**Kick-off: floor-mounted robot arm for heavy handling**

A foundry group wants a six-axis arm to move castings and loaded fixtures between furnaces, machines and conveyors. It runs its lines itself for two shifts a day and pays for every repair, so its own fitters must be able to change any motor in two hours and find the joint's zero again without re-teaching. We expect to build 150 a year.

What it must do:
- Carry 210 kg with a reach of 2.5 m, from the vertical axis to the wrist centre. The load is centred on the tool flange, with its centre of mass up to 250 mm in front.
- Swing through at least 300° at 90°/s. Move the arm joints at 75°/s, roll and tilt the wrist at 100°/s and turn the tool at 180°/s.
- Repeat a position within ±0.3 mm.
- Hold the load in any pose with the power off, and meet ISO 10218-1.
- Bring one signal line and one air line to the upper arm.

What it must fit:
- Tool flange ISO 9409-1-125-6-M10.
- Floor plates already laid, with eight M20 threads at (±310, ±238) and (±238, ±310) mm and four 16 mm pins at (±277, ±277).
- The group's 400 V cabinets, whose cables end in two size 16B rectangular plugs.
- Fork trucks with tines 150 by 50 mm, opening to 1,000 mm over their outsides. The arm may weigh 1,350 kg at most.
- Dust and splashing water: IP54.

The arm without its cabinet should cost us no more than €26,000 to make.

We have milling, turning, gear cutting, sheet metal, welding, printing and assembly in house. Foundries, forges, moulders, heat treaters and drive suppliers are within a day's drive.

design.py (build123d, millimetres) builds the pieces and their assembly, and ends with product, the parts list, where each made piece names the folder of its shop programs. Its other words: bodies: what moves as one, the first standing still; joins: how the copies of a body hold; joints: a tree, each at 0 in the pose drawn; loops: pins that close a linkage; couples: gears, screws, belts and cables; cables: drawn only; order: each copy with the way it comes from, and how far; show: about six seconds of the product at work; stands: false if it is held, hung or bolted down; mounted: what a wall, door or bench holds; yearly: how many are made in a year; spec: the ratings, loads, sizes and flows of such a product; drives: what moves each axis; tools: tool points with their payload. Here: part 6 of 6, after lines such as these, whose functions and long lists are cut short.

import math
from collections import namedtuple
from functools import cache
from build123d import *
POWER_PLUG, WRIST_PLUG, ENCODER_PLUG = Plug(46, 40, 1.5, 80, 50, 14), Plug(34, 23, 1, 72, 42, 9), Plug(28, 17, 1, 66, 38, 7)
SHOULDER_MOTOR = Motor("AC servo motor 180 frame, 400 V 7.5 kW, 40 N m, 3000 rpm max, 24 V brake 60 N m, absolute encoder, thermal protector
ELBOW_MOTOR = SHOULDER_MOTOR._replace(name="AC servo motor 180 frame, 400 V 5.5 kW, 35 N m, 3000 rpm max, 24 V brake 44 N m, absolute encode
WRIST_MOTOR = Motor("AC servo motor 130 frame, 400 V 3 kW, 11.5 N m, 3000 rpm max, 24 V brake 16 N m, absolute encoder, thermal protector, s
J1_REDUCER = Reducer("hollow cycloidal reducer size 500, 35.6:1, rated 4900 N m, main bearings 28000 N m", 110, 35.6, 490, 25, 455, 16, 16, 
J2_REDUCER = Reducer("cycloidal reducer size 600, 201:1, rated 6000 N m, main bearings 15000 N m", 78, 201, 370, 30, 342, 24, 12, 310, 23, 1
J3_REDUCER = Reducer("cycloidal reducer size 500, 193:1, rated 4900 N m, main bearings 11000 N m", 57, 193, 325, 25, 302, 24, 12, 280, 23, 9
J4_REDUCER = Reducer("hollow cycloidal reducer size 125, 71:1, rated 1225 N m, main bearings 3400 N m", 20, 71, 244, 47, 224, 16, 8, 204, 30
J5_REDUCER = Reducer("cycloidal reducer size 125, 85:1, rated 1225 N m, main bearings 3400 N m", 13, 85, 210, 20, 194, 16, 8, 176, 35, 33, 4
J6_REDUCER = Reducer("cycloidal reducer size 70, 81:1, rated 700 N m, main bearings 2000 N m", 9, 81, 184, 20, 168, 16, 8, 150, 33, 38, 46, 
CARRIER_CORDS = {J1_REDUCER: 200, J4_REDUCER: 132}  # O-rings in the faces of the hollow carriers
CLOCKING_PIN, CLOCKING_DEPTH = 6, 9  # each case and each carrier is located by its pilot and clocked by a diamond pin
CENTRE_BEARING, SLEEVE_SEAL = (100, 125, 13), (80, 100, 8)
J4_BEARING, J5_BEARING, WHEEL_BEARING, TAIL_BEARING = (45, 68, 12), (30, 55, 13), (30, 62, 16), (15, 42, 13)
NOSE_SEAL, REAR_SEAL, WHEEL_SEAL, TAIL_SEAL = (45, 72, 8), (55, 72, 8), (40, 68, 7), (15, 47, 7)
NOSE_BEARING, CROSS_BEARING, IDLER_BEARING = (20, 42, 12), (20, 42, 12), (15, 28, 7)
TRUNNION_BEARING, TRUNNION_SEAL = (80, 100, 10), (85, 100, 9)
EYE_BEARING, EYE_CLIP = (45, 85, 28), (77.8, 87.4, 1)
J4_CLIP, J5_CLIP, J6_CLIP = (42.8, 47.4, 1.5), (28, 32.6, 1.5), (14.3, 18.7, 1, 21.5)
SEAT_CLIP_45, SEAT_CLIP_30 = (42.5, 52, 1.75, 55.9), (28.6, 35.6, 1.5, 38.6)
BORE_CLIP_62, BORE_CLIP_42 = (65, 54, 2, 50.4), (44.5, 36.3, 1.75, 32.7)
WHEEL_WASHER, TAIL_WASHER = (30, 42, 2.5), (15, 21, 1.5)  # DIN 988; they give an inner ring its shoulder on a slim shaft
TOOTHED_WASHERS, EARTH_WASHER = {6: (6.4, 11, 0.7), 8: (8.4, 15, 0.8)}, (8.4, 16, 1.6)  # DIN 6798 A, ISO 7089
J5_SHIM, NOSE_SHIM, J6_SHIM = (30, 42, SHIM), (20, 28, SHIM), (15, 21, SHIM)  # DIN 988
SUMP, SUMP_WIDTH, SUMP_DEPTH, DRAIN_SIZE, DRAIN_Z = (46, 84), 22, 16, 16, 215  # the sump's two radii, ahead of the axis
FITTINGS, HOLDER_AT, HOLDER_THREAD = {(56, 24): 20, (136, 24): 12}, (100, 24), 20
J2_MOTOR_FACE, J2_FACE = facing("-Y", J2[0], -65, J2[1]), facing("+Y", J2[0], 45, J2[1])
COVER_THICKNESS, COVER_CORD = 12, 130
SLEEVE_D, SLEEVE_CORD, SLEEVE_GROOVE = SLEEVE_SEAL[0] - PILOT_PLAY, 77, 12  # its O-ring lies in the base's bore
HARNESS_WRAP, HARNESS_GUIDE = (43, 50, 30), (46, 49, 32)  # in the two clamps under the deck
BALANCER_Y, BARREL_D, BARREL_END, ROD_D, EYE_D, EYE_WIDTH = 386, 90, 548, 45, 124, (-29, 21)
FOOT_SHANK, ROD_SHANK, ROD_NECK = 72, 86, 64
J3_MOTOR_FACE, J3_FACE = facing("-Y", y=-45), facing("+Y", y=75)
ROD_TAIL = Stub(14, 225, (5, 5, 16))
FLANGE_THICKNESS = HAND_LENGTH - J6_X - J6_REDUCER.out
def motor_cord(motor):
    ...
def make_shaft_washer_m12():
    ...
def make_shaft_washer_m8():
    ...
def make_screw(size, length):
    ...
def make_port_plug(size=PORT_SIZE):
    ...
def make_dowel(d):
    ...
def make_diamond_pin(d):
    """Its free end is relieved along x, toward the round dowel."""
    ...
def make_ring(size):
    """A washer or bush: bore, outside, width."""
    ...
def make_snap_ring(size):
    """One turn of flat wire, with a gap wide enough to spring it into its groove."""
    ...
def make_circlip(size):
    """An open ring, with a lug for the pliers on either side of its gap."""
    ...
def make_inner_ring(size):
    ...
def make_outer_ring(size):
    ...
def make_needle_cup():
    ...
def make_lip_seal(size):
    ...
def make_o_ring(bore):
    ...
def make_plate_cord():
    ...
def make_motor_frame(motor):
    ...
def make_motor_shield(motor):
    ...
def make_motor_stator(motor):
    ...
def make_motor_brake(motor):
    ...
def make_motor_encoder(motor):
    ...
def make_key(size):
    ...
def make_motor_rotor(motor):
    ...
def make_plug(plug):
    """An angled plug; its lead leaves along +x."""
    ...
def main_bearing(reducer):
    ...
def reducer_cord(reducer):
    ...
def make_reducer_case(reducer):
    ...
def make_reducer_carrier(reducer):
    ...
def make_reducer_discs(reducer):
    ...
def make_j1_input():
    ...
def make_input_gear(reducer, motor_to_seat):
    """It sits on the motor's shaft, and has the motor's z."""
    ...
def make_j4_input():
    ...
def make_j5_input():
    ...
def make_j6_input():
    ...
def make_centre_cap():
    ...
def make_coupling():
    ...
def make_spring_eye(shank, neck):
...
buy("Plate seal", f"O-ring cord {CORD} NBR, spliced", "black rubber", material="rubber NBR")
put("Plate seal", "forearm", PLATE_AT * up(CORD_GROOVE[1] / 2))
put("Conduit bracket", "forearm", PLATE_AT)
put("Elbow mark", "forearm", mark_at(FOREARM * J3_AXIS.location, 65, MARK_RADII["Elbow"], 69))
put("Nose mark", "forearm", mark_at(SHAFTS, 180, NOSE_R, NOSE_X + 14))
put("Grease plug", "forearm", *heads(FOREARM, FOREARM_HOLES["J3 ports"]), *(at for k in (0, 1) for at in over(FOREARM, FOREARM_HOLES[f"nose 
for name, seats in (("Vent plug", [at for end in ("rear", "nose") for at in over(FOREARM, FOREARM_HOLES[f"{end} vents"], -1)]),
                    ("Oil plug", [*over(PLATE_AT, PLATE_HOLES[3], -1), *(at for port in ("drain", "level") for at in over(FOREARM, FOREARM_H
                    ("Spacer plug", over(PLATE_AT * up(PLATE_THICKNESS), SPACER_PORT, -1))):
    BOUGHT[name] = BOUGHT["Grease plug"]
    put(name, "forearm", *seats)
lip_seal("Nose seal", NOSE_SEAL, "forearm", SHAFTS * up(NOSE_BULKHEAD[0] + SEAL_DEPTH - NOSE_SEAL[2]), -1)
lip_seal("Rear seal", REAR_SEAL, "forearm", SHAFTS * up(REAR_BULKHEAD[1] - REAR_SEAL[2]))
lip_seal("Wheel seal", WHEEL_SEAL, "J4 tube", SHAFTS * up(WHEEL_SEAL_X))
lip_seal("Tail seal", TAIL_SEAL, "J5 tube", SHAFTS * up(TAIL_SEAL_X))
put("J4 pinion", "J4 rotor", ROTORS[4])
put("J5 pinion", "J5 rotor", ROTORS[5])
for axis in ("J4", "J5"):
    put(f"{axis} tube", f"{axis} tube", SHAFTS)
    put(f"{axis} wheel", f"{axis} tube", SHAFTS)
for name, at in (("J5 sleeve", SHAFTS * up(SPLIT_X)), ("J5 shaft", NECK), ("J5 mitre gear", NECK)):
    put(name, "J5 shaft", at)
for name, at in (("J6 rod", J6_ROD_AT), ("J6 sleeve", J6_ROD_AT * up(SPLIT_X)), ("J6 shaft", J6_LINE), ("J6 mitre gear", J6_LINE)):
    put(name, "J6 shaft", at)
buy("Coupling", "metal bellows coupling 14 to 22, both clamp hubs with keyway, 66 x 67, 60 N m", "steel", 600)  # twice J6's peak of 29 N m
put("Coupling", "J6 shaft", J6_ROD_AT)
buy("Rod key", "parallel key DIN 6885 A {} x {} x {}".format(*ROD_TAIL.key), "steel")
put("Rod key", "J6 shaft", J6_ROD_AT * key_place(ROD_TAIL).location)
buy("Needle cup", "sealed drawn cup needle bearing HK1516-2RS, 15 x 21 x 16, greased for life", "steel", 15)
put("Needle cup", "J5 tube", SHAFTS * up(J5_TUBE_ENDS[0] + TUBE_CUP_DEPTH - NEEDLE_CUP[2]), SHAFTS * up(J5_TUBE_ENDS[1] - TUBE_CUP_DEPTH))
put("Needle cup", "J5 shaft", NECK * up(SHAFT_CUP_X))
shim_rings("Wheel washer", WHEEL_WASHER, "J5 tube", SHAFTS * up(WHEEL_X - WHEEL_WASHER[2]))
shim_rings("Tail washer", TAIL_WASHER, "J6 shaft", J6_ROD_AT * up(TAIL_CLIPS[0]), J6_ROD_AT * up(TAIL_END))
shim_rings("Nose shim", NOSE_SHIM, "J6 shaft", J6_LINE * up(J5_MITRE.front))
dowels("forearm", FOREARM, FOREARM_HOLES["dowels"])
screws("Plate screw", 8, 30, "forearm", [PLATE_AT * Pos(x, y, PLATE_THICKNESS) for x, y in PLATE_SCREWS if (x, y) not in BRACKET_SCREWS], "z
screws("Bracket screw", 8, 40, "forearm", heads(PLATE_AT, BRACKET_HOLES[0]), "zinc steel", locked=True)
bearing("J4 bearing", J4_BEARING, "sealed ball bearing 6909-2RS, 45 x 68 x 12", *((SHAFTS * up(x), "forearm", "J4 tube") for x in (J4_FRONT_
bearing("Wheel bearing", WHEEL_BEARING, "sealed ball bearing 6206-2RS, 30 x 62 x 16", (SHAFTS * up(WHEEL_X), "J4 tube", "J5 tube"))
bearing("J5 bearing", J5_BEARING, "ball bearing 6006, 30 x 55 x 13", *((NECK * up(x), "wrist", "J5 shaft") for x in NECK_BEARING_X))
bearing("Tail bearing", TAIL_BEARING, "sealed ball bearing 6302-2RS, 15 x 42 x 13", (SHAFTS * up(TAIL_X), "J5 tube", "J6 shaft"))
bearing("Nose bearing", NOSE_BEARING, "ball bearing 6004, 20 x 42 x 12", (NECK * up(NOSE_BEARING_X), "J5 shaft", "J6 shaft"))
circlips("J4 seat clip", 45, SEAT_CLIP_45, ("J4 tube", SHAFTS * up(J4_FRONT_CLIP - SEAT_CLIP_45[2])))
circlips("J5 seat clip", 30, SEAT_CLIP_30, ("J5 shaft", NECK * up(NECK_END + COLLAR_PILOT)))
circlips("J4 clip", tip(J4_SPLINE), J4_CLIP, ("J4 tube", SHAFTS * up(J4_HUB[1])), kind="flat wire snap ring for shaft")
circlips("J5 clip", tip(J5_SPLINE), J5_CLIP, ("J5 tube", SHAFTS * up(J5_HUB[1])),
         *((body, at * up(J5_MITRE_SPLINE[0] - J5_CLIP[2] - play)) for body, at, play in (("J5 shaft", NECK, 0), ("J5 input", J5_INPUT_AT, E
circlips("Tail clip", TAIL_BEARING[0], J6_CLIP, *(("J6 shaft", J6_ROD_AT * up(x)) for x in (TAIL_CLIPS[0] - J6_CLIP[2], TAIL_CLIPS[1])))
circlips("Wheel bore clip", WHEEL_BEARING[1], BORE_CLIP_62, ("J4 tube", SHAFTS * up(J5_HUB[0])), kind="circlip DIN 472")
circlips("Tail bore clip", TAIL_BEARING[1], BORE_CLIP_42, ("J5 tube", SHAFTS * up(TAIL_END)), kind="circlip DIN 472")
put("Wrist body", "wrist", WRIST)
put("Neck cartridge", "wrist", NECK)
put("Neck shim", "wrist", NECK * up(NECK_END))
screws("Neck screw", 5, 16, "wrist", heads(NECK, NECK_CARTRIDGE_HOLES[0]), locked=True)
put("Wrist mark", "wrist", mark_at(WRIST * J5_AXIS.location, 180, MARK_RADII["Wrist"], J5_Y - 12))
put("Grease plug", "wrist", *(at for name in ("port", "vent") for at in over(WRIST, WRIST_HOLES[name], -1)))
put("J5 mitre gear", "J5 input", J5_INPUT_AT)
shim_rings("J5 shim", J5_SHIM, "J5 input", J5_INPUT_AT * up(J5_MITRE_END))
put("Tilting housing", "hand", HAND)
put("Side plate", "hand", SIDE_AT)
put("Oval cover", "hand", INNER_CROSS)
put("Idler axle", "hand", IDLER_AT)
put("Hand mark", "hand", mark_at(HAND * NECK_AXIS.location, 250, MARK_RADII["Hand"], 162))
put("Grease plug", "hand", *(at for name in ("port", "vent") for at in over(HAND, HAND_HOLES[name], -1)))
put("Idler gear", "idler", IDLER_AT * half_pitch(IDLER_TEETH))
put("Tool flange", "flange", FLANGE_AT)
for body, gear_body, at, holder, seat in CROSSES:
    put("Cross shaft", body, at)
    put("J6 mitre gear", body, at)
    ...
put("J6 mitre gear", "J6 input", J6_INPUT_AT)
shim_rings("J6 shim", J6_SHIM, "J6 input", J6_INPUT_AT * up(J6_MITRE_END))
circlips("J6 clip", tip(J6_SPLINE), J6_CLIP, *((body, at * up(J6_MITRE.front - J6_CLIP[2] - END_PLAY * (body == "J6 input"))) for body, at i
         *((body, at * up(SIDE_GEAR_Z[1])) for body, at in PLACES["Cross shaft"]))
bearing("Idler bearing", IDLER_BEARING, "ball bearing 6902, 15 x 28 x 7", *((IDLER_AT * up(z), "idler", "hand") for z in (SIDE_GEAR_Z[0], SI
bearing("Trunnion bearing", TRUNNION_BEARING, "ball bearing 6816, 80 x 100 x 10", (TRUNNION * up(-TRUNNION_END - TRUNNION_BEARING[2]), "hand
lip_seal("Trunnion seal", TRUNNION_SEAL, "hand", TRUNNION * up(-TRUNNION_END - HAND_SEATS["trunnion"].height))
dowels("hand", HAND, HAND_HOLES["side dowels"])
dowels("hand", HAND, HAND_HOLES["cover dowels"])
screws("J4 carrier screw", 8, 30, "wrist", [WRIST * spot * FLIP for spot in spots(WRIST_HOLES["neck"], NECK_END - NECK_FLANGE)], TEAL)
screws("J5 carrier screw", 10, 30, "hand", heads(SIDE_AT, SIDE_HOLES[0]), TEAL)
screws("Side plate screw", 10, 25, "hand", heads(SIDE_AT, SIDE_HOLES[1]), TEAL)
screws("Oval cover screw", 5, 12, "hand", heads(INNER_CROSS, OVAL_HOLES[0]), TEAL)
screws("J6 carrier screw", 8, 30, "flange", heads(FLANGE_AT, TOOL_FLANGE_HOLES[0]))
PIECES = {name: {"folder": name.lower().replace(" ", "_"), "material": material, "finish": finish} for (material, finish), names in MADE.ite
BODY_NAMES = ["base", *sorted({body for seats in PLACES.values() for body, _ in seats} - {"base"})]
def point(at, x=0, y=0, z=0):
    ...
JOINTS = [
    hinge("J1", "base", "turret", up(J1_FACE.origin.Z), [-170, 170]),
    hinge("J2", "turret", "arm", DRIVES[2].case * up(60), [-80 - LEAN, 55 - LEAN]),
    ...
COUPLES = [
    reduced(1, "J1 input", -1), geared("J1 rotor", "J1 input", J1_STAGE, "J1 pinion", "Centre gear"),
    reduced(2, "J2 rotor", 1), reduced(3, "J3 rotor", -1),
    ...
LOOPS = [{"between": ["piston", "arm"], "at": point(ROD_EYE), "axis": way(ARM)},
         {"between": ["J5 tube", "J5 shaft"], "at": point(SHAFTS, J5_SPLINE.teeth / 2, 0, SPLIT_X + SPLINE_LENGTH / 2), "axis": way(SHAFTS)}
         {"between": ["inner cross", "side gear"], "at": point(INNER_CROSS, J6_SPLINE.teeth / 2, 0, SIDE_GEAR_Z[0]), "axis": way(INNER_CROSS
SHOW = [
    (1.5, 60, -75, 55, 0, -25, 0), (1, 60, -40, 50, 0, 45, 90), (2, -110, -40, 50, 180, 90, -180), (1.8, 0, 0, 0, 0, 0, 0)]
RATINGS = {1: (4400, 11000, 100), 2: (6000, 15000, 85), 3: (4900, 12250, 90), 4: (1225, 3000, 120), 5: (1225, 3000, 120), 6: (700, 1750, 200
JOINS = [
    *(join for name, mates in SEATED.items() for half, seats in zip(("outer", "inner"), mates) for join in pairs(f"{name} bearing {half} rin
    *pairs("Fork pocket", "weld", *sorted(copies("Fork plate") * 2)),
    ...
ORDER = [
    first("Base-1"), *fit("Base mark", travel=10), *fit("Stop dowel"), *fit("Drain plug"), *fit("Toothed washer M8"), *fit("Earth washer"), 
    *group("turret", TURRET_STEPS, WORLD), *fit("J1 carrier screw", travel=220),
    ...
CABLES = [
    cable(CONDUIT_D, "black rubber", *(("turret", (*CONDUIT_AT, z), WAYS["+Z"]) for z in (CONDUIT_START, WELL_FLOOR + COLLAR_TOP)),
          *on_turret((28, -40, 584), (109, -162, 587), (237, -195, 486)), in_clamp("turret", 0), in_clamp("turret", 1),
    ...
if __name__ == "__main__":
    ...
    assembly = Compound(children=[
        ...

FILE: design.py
        *[at * make_ring(SHOULDER_MOTOR.bearing) for at in places("Shoulder motor bearing")],  # Shoulder motor bearing
        *[at * make_motor_rotor(SHOULDER_MOTOR) for at in places("Shoulder motor rotor")],  # Shoulder motor rotor
        *[at * make_key(SHOULDER_MOTOR.key) for at in places("Main motor key")],  # Main motor key
        *[at * make_o_ring(motor_cord(SHOULDER_MOTOR)) for at in places("Main motor O-ring")],  # Main motor O-ring
        *[at * make_plug(POWER_PLUG) for at in places("Power plug")],  # Power plug
        *[at * make_plug(WRIST_PLUG) for at in places("Wrist power plug")],  # Wrist power plug
        *[at * make_plug(ENCODER_PLUG) for at in places("Encoder plug")],  # Encoder plug
        *[at * make_reducer_case(J1_REDUCER) for at in places("J1 reducer case")],  # J1 reducer case
        *[at * make_reducer_carrier(J1_REDUCER) for at in places("J1 reducer carrier")],  # J1 reducer carrier
        *[at * make_ring(main_bearing(J1_REDUCER)) for at in places("J1 reducer main bearing")],  # J1 reducer main bearing
        *[at * make_reducer_discs(J1_REDUCER) for at in places("J1 reducer discs")],  # J1 reducer discs
        *[at * make_j1_input() for at in places("J1 reducer input")],  # J1 reducer input
        *[at * make_o_ring(reducer_cord(J1_REDUCER)) for at in places("J1 reducer O-ring")],  # J1 reducer O-ring
        *[at * make_o_ring(CARRIER_CORDS[J1_REDUCER]) for at in places("J1 carrier O-ring")],  # J1 carrier O-ring
        *[at * make_reducer_case(J2_REDUCER) for at in places("J2 reducer case")],  # J2 reducer case
        *[at * make_reducer_carrier(J2_REDUCER) for at in places("J2 reducer carrier")],  # J2 reducer carrier
        *[at * make_ring(main_bearing(J2_REDUCER)) for at in places("J2 reducer main bearing")],  # J2 reducer main bearing
        *[at * make_reducer_discs(J2_REDUCER) for at in places("J2 reducer discs")],  # J2 reducer discs
        *[at * make_input_gear(J2_REDUCER, J2_FACE.origin.Y - J2_MOTOR_FACE.origin.Y) for at in places("J2 reducer input")],  # J2 reducer input
        *[at * make_o_ring(reducer_cord(J2_REDUCER)) for at in places("J2 reducer O-ring")],  # J2 reducer O-ring
        *[at * make_motor_frame(ELBOW_MOTOR) for at in places("Elbow motor frame")],  # Elbow motor frame
        *[at * make_motor_shield(ELBOW_MOTOR) for at in places("Elbow motor rear shield")],  # Elbow motor rear shield
        *[at * make_motor_stator(ELBOW_MOTOR) for at in places("Elbow motor stator")],  # Elbow motor stator
        *[at * make_motor_brake(ELBOW_MOTOR) for at in places("Elbow motor brake")],  # Elbow motor brake
        *[at * make_motor_encoder(ELBOW_MOTOR) for at in places("Elbow motor encoder")],  # Elbow motor encoder
        *[at * make_ring(ELBOW_MOTOR.bearing) for at in places("Elbow motor bearing")],  # Elbow motor bearing
        *[at * make_motor_rotor(ELBOW_MOTOR) for at in places("Elbow motor rotor")],  # Elbow motor rotor
        *[at * make_reducer_case(J3_REDUCER) for at in places("J3 reducer case")],  # J3 reducer case
        *[at * make_reducer_carrier(J3_REDUCER) for at in places("J3 reducer carrier")],  # J3 reducer carrier
        *[at * make_ring(main_bearing(J3_REDUCER)) for at in places("J3 reducer main bearing")],  # J3 reducer main bearing
        *[at * make_reducer_discs(J3_REDUCER) for at in places("J3 reducer discs")],  # J3 reducer discs
        *[at * make_input_gear(J3_REDUCER, J3_FACE.origin.Y - J3_MOTOR_FACE.origin.Y) for at in places("J3 reducer input")],  # J3 reducer input
        *[at * make_o_ring(reducer_cord(J3_REDUCER)) for at in places("J3 reducer O-ring")],  # J3 reducer O-ring
        *[at * make_motor_frame(WRIST_MOTOR) for at in places("Wrist motor frame")],  # Wrist motor frame
        *[at * make_motor_shield(WRIST_MOTOR) for at in places("Wrist motor rear shield")],  # Wrist motor rear shield
        *[at * make_motor_stator(WRIST_MOTOR) for at in places("Wrist motor stator")],  # Wrist motor stator
        *[at * make_motor_brake(WRIST_MOTOR) for at in places("Wrist motor brake")],  # Wrist motor brake
        *[at * make_motor_encoder(WRIST_MOTOR) for at in places("Wrist motor encoder")],  # Wrist motor encoder
        *[at * make_ring(WRIST_MOTOR.bearing) for at in places("Wrist motor bearing")],  # Wrist motor bearing
        *[at * make_motor_rotor(WRIST_MOTOR) for at in places("Wrist motor rotor")],  # Wrist motor rotor
        *[at * make_key(WRIST_MOTOR.key) for at in places("Wrist motor key")],  # Wrist motor key
        *[at * make_o_ring(motor_cord(WRIST_MOTOR)) for at in places("Wrist motor O-ring")],  # Wrist motor O-ring
        *[at * make_reducer_case(J4_REDUCER) for at in places("J4 reducer case")],  # J4 reducer case
        *[at * make_reducer_carrier(J4_REDUCER) for at in places("J4 reducer carrier")],  # J4 reducer carrier
        *[at * make_ring(main_bearing(J4_REDUCER)) for at in places("J4 reducer main bearing")],  # J4 reducer main bearing
        *[at * make_reducer_discs(J4_REDUCER) for at in places("J4 reducer discs")],  # J4 reducer discs
        *[at * make_j4_input() for at in places("J4 reducer input")],  # J4 reducer input
        *[at * make_o_ring(reducer_cord(J4_REDUCER)) for at in places("J4 reducer O-ring")],  # J4 reducer O-ring
        *[at * make_o_ring(CARRIER_CORDS[J4_REDUCER]) for at in places("J4 carrier O-ring")],  # J4 carrier O-ring
        *[at * make_reducer_case(J5_REDUCER) for at in places("J5 reducer case")],  # J5 reducer case
        *[at * make_reducer_carrier(J5_REDUCER) for at in places("J5 reducer carrier")],  # J5 reducer carrier
        *[at * make_ring(main_bearing(J5_REDUCER)) for at in places("J5 reducer main bearing")],  # J5 reducer main bearing
        *[at * make_reducer_discs(J5_REDUCER) for at in places("J5 reducer discs")],  # J5 reducer discs
        *[at * make_j5_input() for at in places("J5 reducer input")],  # J5 reducer input
        *[at * make_o_ring(reducer_cord(J5_REDUCER)) for at in places("J5 reducer O-ring")],  # J5 reducer O-ring
        *[at * make_reducer_case(J6_REDUCER) for at in places("J6 reducer case")],  # J6 reducer case
        *[at * make_reducer_carrier(J6_REDUCER) for at in places("J6 reducer carrier")],  # J6 reducer carrier
        *[at * make_ring(main_bearing(J6_REDUCER)) for at in places("J6 reducer main bearing")],  # J6 reducer main bearing
        *[at * make_reducer_discs(J6_REDUCER) for at in places("J6 reducer discs")],  # J6 reducer discs
        *[at * make_j6_input() for at in places("J6 reducer input")],  # J6 reducer input
        *[at * make_o_ring(reducer_cord(J6_REDUCER)) for at in places("J6 reducer O-ring")],  # J6 reducer O-ring
        *[at * make_shaft_washer_m12() for at in places("Shaft washer M12")],  # Shaft washer M12
        *[at * make_shaft_washer_m8() for at in places("Shaft washer M8")],  # Shaft washer M8
        *[at * make_centre_cap() for at in places("Carrier cap")],  # Carrier cap
        *[at * make_o_ring(SLEEVE_CORD) for at in places("Sleeve O-ring")],  # Sleeve O-ring
        *[at * make_earth_lug() for at in places("Earth lug")],  # Earth lug
        *[at * make_earth_nut() for at in places("Earth nut")],  # Earth nut
        *[at * make_earth_lug() for at in places("Bond lug")],  # Bond lug
        *[at * make_ring(TOOTHED_WASHERS[6]) for at in places("Toothed washer M6")],  # Toothed washer M6
        *[at * make_ring(TOOTHED_WASHERS[8]) for at in places("Toothed washer M8")],  # Toothed washer M8
        *[at * make_ring(EARTH_WASHER) for at in places("Earth washer")],  # Earth washer
        *[at * make_ring(HARNESS_WRAP) for at in places("Harness wrap")],  # Harness wrap
        *[at * make_harness_guide() for at in places("Harness guide")],  # Harness guide
        *[at * make_board_post() for at in places("Board post")],  # Board post
        *[at * make_socket_housing() for at in places("Socket housing")],  # Socket housing
        *[at * make_socket_hood() for at in places("Socket hood")],  # Socket hood
        *[at * make_fitting(20) for at in places("Fitting M20")],  # Fitting M20
        *[at * make_lock_nut(20) for at in places("Lock nut M20")],  # Lock nut M20
        *[at * make_fitting(12) for at in places("Fitting M12")],  # Fitting M12
        *[at * make_lock_nut(12) for at in places("Lock nut M12")],  # Lock nut M12
        *[at * make_fitting(50) for at in places("Fitting M50")],  # Fitting M50
        *[at * make_lock_nut(50) for at in places("Lock nut M50")],  # Lock nut M50
        *[at * make_user_plug() for at in places("User plug")],  # User plug
        *[at * make_cell_holder() for at in places("Cell holder")],  # Cell holder
        *[at * make_cell_cap() for at in places("Cell cap")],  # Cell cap
        *[at * make_cell() for at in places("Cell")],  # Cell
        *[at * make_lock_nut(HOLDER_THREAD) for at in places("Holder nut")],  # Holder nut
        *[at * make_o_ring(COVER_CORD) for at in places("Cover O-ring")],  # Cover O-ring
        *[at * make_lip_seal(SLEEVE_SEAL) for at in places("Sleeve seal")],  # Sleeve seal
        *[at * make_outer_ring(CENTRE_BEARING) for at in places("Centre bearing outer ring")],  # Centre bearing outer ring
        *[at * make_inner_ring(CENTRE_BEARING) for at in places("Centre bearing inner ring")],  # Centre bearing inner ring
        *[at * make_port_plug() for at in places("Grease plug")],  # Grease plug
        *[at * make_port_plug() for at in places("Vent plug")],  # Vent plug
        *[at * make_port_plug() for at in places("Spacer plug")],  # Spacer plug
        *[at * make_port_plug() for at in places("Oil plug")],  # Oil plug
        *[at * make_port_plug(DRAIN_SIZE) for at in places("Drain plug")],  # Drain plug
        *[at * make_outer_ring(EYE_BEARING) for at in places("Eye bearing outer ring")],  # Eye bearing outer ring
        *[at * make_inner_ring(EYE_BEARING) for at in places("Eye bearing inner ring")],  # Eye bearing inner ring
        *[at * make_snap_ring(EYE_CLIP) for at in places("Eye clip")],  # Eye clip
        *[at * make_spring_barrel() for at in places("Gas spring barrel")],  # Gas spring barrel
        *[at * make_spring_eye(FOOT_SHANK, BARREL_D) for at in places("Gas spring foot eye")],  # Gas spring foot eye
        *[at * make_spring_rod() for at in places("Gas spring rod")],  # Gas spring rod
        *[at * make_spring_eye(ROD_SHANK, ROD_NECK) for at in places("Gas spring rod eye")],  # Gas spring rod eye
        *[at * make_plate_cord() for at in places("Plate seal")],  # Plate seal
        *[at * make_coupling() for at in places("Coupling")],  # Coupling
        *[at * make_key(ROD_TAIL.key) for at in places("Rod key")],  # Rod key
        *[at * make_needle_cup() for at in places("Needle cup")],  # Needle cup
        *[at * make_ring(WHEEL_WASHER) for at in places("Wheel washer")],  # Wheel washer
        *[at * make_ring(TAIL_WASHER) for at in places("Tail washer")],  # Tail washer
        *[at * make_ring(NOSE_SHIM) for at in places("Nose shim")],  # Nose shim
        *[at * make_ring(J5_SHIM) for at in places("J5 shim")],  # J5 shim
        *[at * make_ring(J6_SHIM) for at in places("J6 shim")],  # J6 shim
        *[at * make_dowel(8) for at in places("Dowel 8")],  # Dowel 8
        *[at * make_diamond_pin(8) for at in places("Diamond pin 8")],  # Diamond pin 8
        *[at * make_outer_ring(J4_BEARING) for at in places("J4 bearing outer ring")],  # J4 bearing outer ring
        *[at * make_inner_ring(J4_BEARING) for at in places("J4 bearing inner ring")],  # J4 bearing inner ring
        *[at * make_outer_ring(WHEEL_BEARING) for at in places("Wheel bearing outer ring")],  # Wheel bearing outer ring
        *[at * make_inner_ring(WHEEL_BEARING) for at in places("Wheel bearing inner ring")],  # Wheel bearing inner ring
        *[at * make_outer_ring(J5_BEARING) for at in places("J5 bearing outer ring")],  # J5 bearing outer ring
        *[at * make_inner_ring(J5_BEARING) for at in places("J5 bearing inner ring")],  # J5 bearing inner ring
        *[at * make_outer_ring(TAIL_BEARING) for at in places("Tail bearing outer ring")],  # Tail bearing outer ring
        *[at * make_inner_ring(TAIL_BEARING) for at in places("Tail bearing inner ring")],  # Tail bearing inner ring
        *[at * make_outer_ring(NOSE_BEARING) for at in places("Nose bearing outer ring")],  # Nose bearing outer ring
        *[at * make_inner_ring(NOSE_BEARING) for at in places("Nose bearing inner ring")],  # Nose bearing inner ring
        *[at * make_circlip(SEAT_CLIP_45) for at in places("J4 seat clip")],  # J4 seat clip
        *[at * make_circlip(SEAT_CLIP_30) for at in places("J5 seat clip")],  # J5 seat clip
        *[at * make_snap_ring(J4_CLIP) for at in places("J4 clip")],  # J4 clip
        *[at * make_snap_ring(J5_CLIP) for at in places("J5 clip")],  # J5 clip
        *[at * make_circlip(J6_CLIP) for at in places("Tail clip")],  # Tail clip
        *[at * make_circlip(BORE_CLIP_62) for at in places("Wheel bore clip")],  # Wheel bore clip
        *[at * make_circlip(BORE_CLIP_42) for at in places("Tail bore clip")],  # Tail bore clip
        *[at * make_outer_ring(CROSS_BEARING) for at in places("Cross bearing outer ring")],  # Cross bearing outer ring
        *[at * make_inner_ring(CROSS_BEARING) for at in places("Cross bearing inner ring")],  # Cross bearing inner ring
        *[at * make_circlip(J6_CLIP) for at in places("J6 clip")],  # J6 clip
        *[at * make_outer_ring(IDLER_BEARING) for at in places("Idler bearing outer ring")],  # Idler bearing outer ring
        *[at * make_inner_ring(IDLER_BEARING) for at in places("Idler bearing inner ring")],  # Idler bearing inner ring
        *[at * make_outer_ring(TRUNNION_BEARING) for at in places("Trunnion bearing outer ring")],  # Trunnion bearing outer ring
        *[at * make_inner_ring(TRUNNION_BEARING) for at in places("Trunnion bearing inner ring")],  # Trunnion bearing inner ring
        *[at * make_lip_seal(TRUNNION_SEAL) for at in places("Trunnion seal")],  # Trunnion seal
        *[at * make_lip_seal(NOSE_SEAL) for at in places("Nose seal")],  # Nose seal
        *[at * make_lip_seal(REAR_SEAL) for at in places("Rear seal")],  # Rear seal
        *[at * make_lip_seal(WHEEL_SEAL) for at in places("Wheel seal")],  # Wheel seal
        *[at * make_lip_seal(TAIL_SEAL) for at in places("Tail seal")],  # Tail seal
        *[at * make_dowel(4) for at in places("Dowel 4")],  # Dowel 4
        *[at * make_diamond_pin(4) for at in places("Diamond pin 4")],  # Diamond pin 4
        *[at * make_dowel(20) for at in places("Stop dowel")],  # Stop dowel
        *[at * make_dowel(4) for at in places("Pad pin")],  # Pad pin
        *[at * make_diamond_pin(CLOCKING_PIN) for at in places("Clocking pin")],  # Clocking pin
        *[at * make_screw(*SCREWS["J1 motor screw"]) for at in places("J1 motor screw")],  # J1 motor screw
        *[at * make_screw(*SCREWS["J1 case screw"]) for at in places("J1 case screw")],  # J1 case screw
        *[at * make_screw(*SCREWS["J2 motor screw"]) for at in places("J2 motor screw")],  # J2 motor screw
        *[at * make_screw(*SCREWS["J2 case screw"]) for at in places("J2 case screw")],  # J2 case screw
        *[at * make_screw(*SCREWS["J3 motor screw"]) for at in places("J3 motor screw")],  # J3 motor screw
        *[at * make_screw(*SCREWS["J3 case screw"]) for at in places("J3 case screw")],  # J3 case screw
        *[at * make_screw(*SCREWS["J4 motor screw"]) for at in places("J4 motor screw")],  # J4 motor screw
        *[at * make_screw(*SCREWS["J4 case screw"]) for at in places("J4 case screw")],  # J4 case screw
        *[at * make_screw(*SCREWS["J5 motor screw"]) for at in places("J5 motor screw")],  # J5 motor screw
        *[at * make_screw(*SCREWS["J5 case screw"]) for at in places("J5 case screw")],  # J5 case screw
        *[at * make_screw(*SCREWS["J6 motor screw"]) for at in places("J6 motor screw")],  # J6 motor screw
        *[at * make_screw(*SCREWS["J6 case screw"]) for at in places("J6 case screw")],  # J6 case screw
        *[at * make_screw(*SCREWS["Shaft screw M12"]) for at in places("Shaft screw M12")],  # Shaft screw M12
        *[at * make_screw(*SCREWS["Shaft screw M8"]) for at in places("Shaft screw M8")],  # Shaft screw M8
        *[at * make_screw(*SCREWS["J1 carrier screw"]) for at in places("J1 carrier screw")],  # J1 carrier screw
        *[at * make_screw(*SCREWS["Sleeve screw"]) for at in places("Sleeve screw")],  # Sleeve screw
        *[at * make_screw(*SCREWS["Panel screw"]) for at in places("Panel screw")],  # Panel screw
        *[at * make_screw(*SCREWS["Fork screw"]) for at in places("Fork screw")],  # Fork screw
        *[at * make_screw(*SCREWS["Stop screw"]) for at in places("Stop screw")],  # Stop screw
        *[at * make_screw(*SCREWS["Stop cover screw"]) for at in places("Stop cover screw")],  # Stop cover screw
        *[at * make_screw(*SCREWS["Socket screw"]) for at in places("Socket screw")],  # Socket screw
        *[at * make_screw(*SCREWS["Board screw"]) for at in places("Board screw")],  # Board screw
        *[at * make_screw(*SCREWS["Earth screw"]) for at in places("Earth screw")],  # Earth screw
        *[at * make_screw(*SCREWS["Earth bolt"]) for at in places("Earth bolt")],  # Earth bolt
        *[at * make_screw(*SCREWS["Bond screw"]) for at in places("Bond screw")],  # Bond screw
        *[at * make_screw(*SCREWS["Liner screw"]) for at in places("Liner screw")],  # Liner screw
        *[at * make_screw(*SCREWS["Neck screw"]) for at in places("Neck screw")],  # Neck screw
        *[at * make_screw(*SCREWS["Centre gear screw"]) for at in places("Centre gear screw")],  # Centre gear screw
        *[at * make_screw(*SCREWS["Well cover screw"]) for at in places("Well cover screw")],  # Well cover screw
        *[at * make_screw(*SCREWS["J2 carrier screw"]) for at in places("J2 carrier screw")],  # J2 carrier screw
        *[at * make_screw(*SCREWS["J3 carrier screw"]) for at in places("J3 carrier screw")],  # J3 carrier screw
        *[at * make_screw(*SCREWS["Cap screw"]) for at in places("Cap screw")],  # Cap screw
        *[at * make_screw(*SCREWS["Pin screw"]) for at in places("Pin screw")],  # Pin screw
        *[at * make_screw(*SCREWS["Buffer screw"]) for at in places("Buffer screw")],  # Buffer screw
        *[at * make_screw(*SCREWS["Clamp cap screw"]) for at in places("Clamp cap screw")],  # Clamp cap screw
        *[at * make_screw(*SCREWS["Turret clamp screw"]) for at in places("Turret clamp screw")],  # Turret clamp screw
        *[at * make_screw(*SCREWS["Tall post screw"]) for at in places("Tall post screw")],  # Tall post screw
        *[at * make_screw(*SCREWS["Post screw"]) for at in places("Post screw")],  # Post screw
        *[at * make_screw(*SCREWS["Plate screw"]) for at in places("Plate screw")],  # Plate screw
        *[at * make_screw(*SCREWS["Bracket screw"]) for at in places("Bracket screw")],  # Bracket screw
        *[at * make_screw(*SCREWS["Cartridge screw"]) for at in places("Cartridge screw")],  # Cartridge screw
        *[at * make_screw(*SCREWS["J4 carrier screw"]) for at in places("J4 carrier screw")],  # J4 carrier screw
        *[at * make_screw(*SCREWS["J5 carrier screw"]) for at in places("J5 carrier screw")],  # J5 carrier screw
        *[at * make_screw(*SCREWS["Side plate screw"]) for at in places("Side plate screw")],  # Side plate screw
        *[at * make_screw(*SCREWS["Oval cover screw"]) for at in places("Oval cover screw")],  # Oval cover screw
        *[at * make_screw(*SCREWS["J6 carrier screw"]) for at in places("J6 carrier screw")],  # J6 carrier screw
    ])

product = {
    "name": "Six-axis handling robot arm, 210 kg at 2.5 m",
    "yearly": 150,
    "pieces": {**PIECES, **BOUGHT},
    "bodies": {body: [copy for name in PLACES for copy in copies(name, body)] for body in BODY_NAMES},
    "joins": JOINS,
    "joints": JOINTS,
    "loops": LOOPS,
    "couples": COUPLES,
    "drives": [{"joint": f"J{j}", "by": [UNITS[f"J{j} motor"][k] for k in (2, -1)], "rated": rated, "peak": peak, "speed": speed, "brake": True, **({"with": "J4"} if j > 4 else {})}
               for j, (rated, peak, speed) in RATINGS.items()],
    # The payload stands on the flange's face; its centre may lie 250 beyond, which asks 4,470 N m of J3 and 1,100 of J4 and J5
    "tools": [{"on": "Tool flange-1", "at": point(FLANGE_AT, z=FLANGE_THICKNESS), "payload_kg": 210}],
    "cables": CABLES,
    "order": ORDER,
    "show": [{"move": {f"J{j}": angle for j, angle in zip(DRIVES, pose)}, "seconds": seconds} for seconds, *pose in SHOW],
    "stands": False,
    "mounted": ["Base-1"],
    "spec": {"grams": 1200000, "volts": 400, "ip": 54, "mates": [["Tool flange-1", "PCD 125"]]},
}
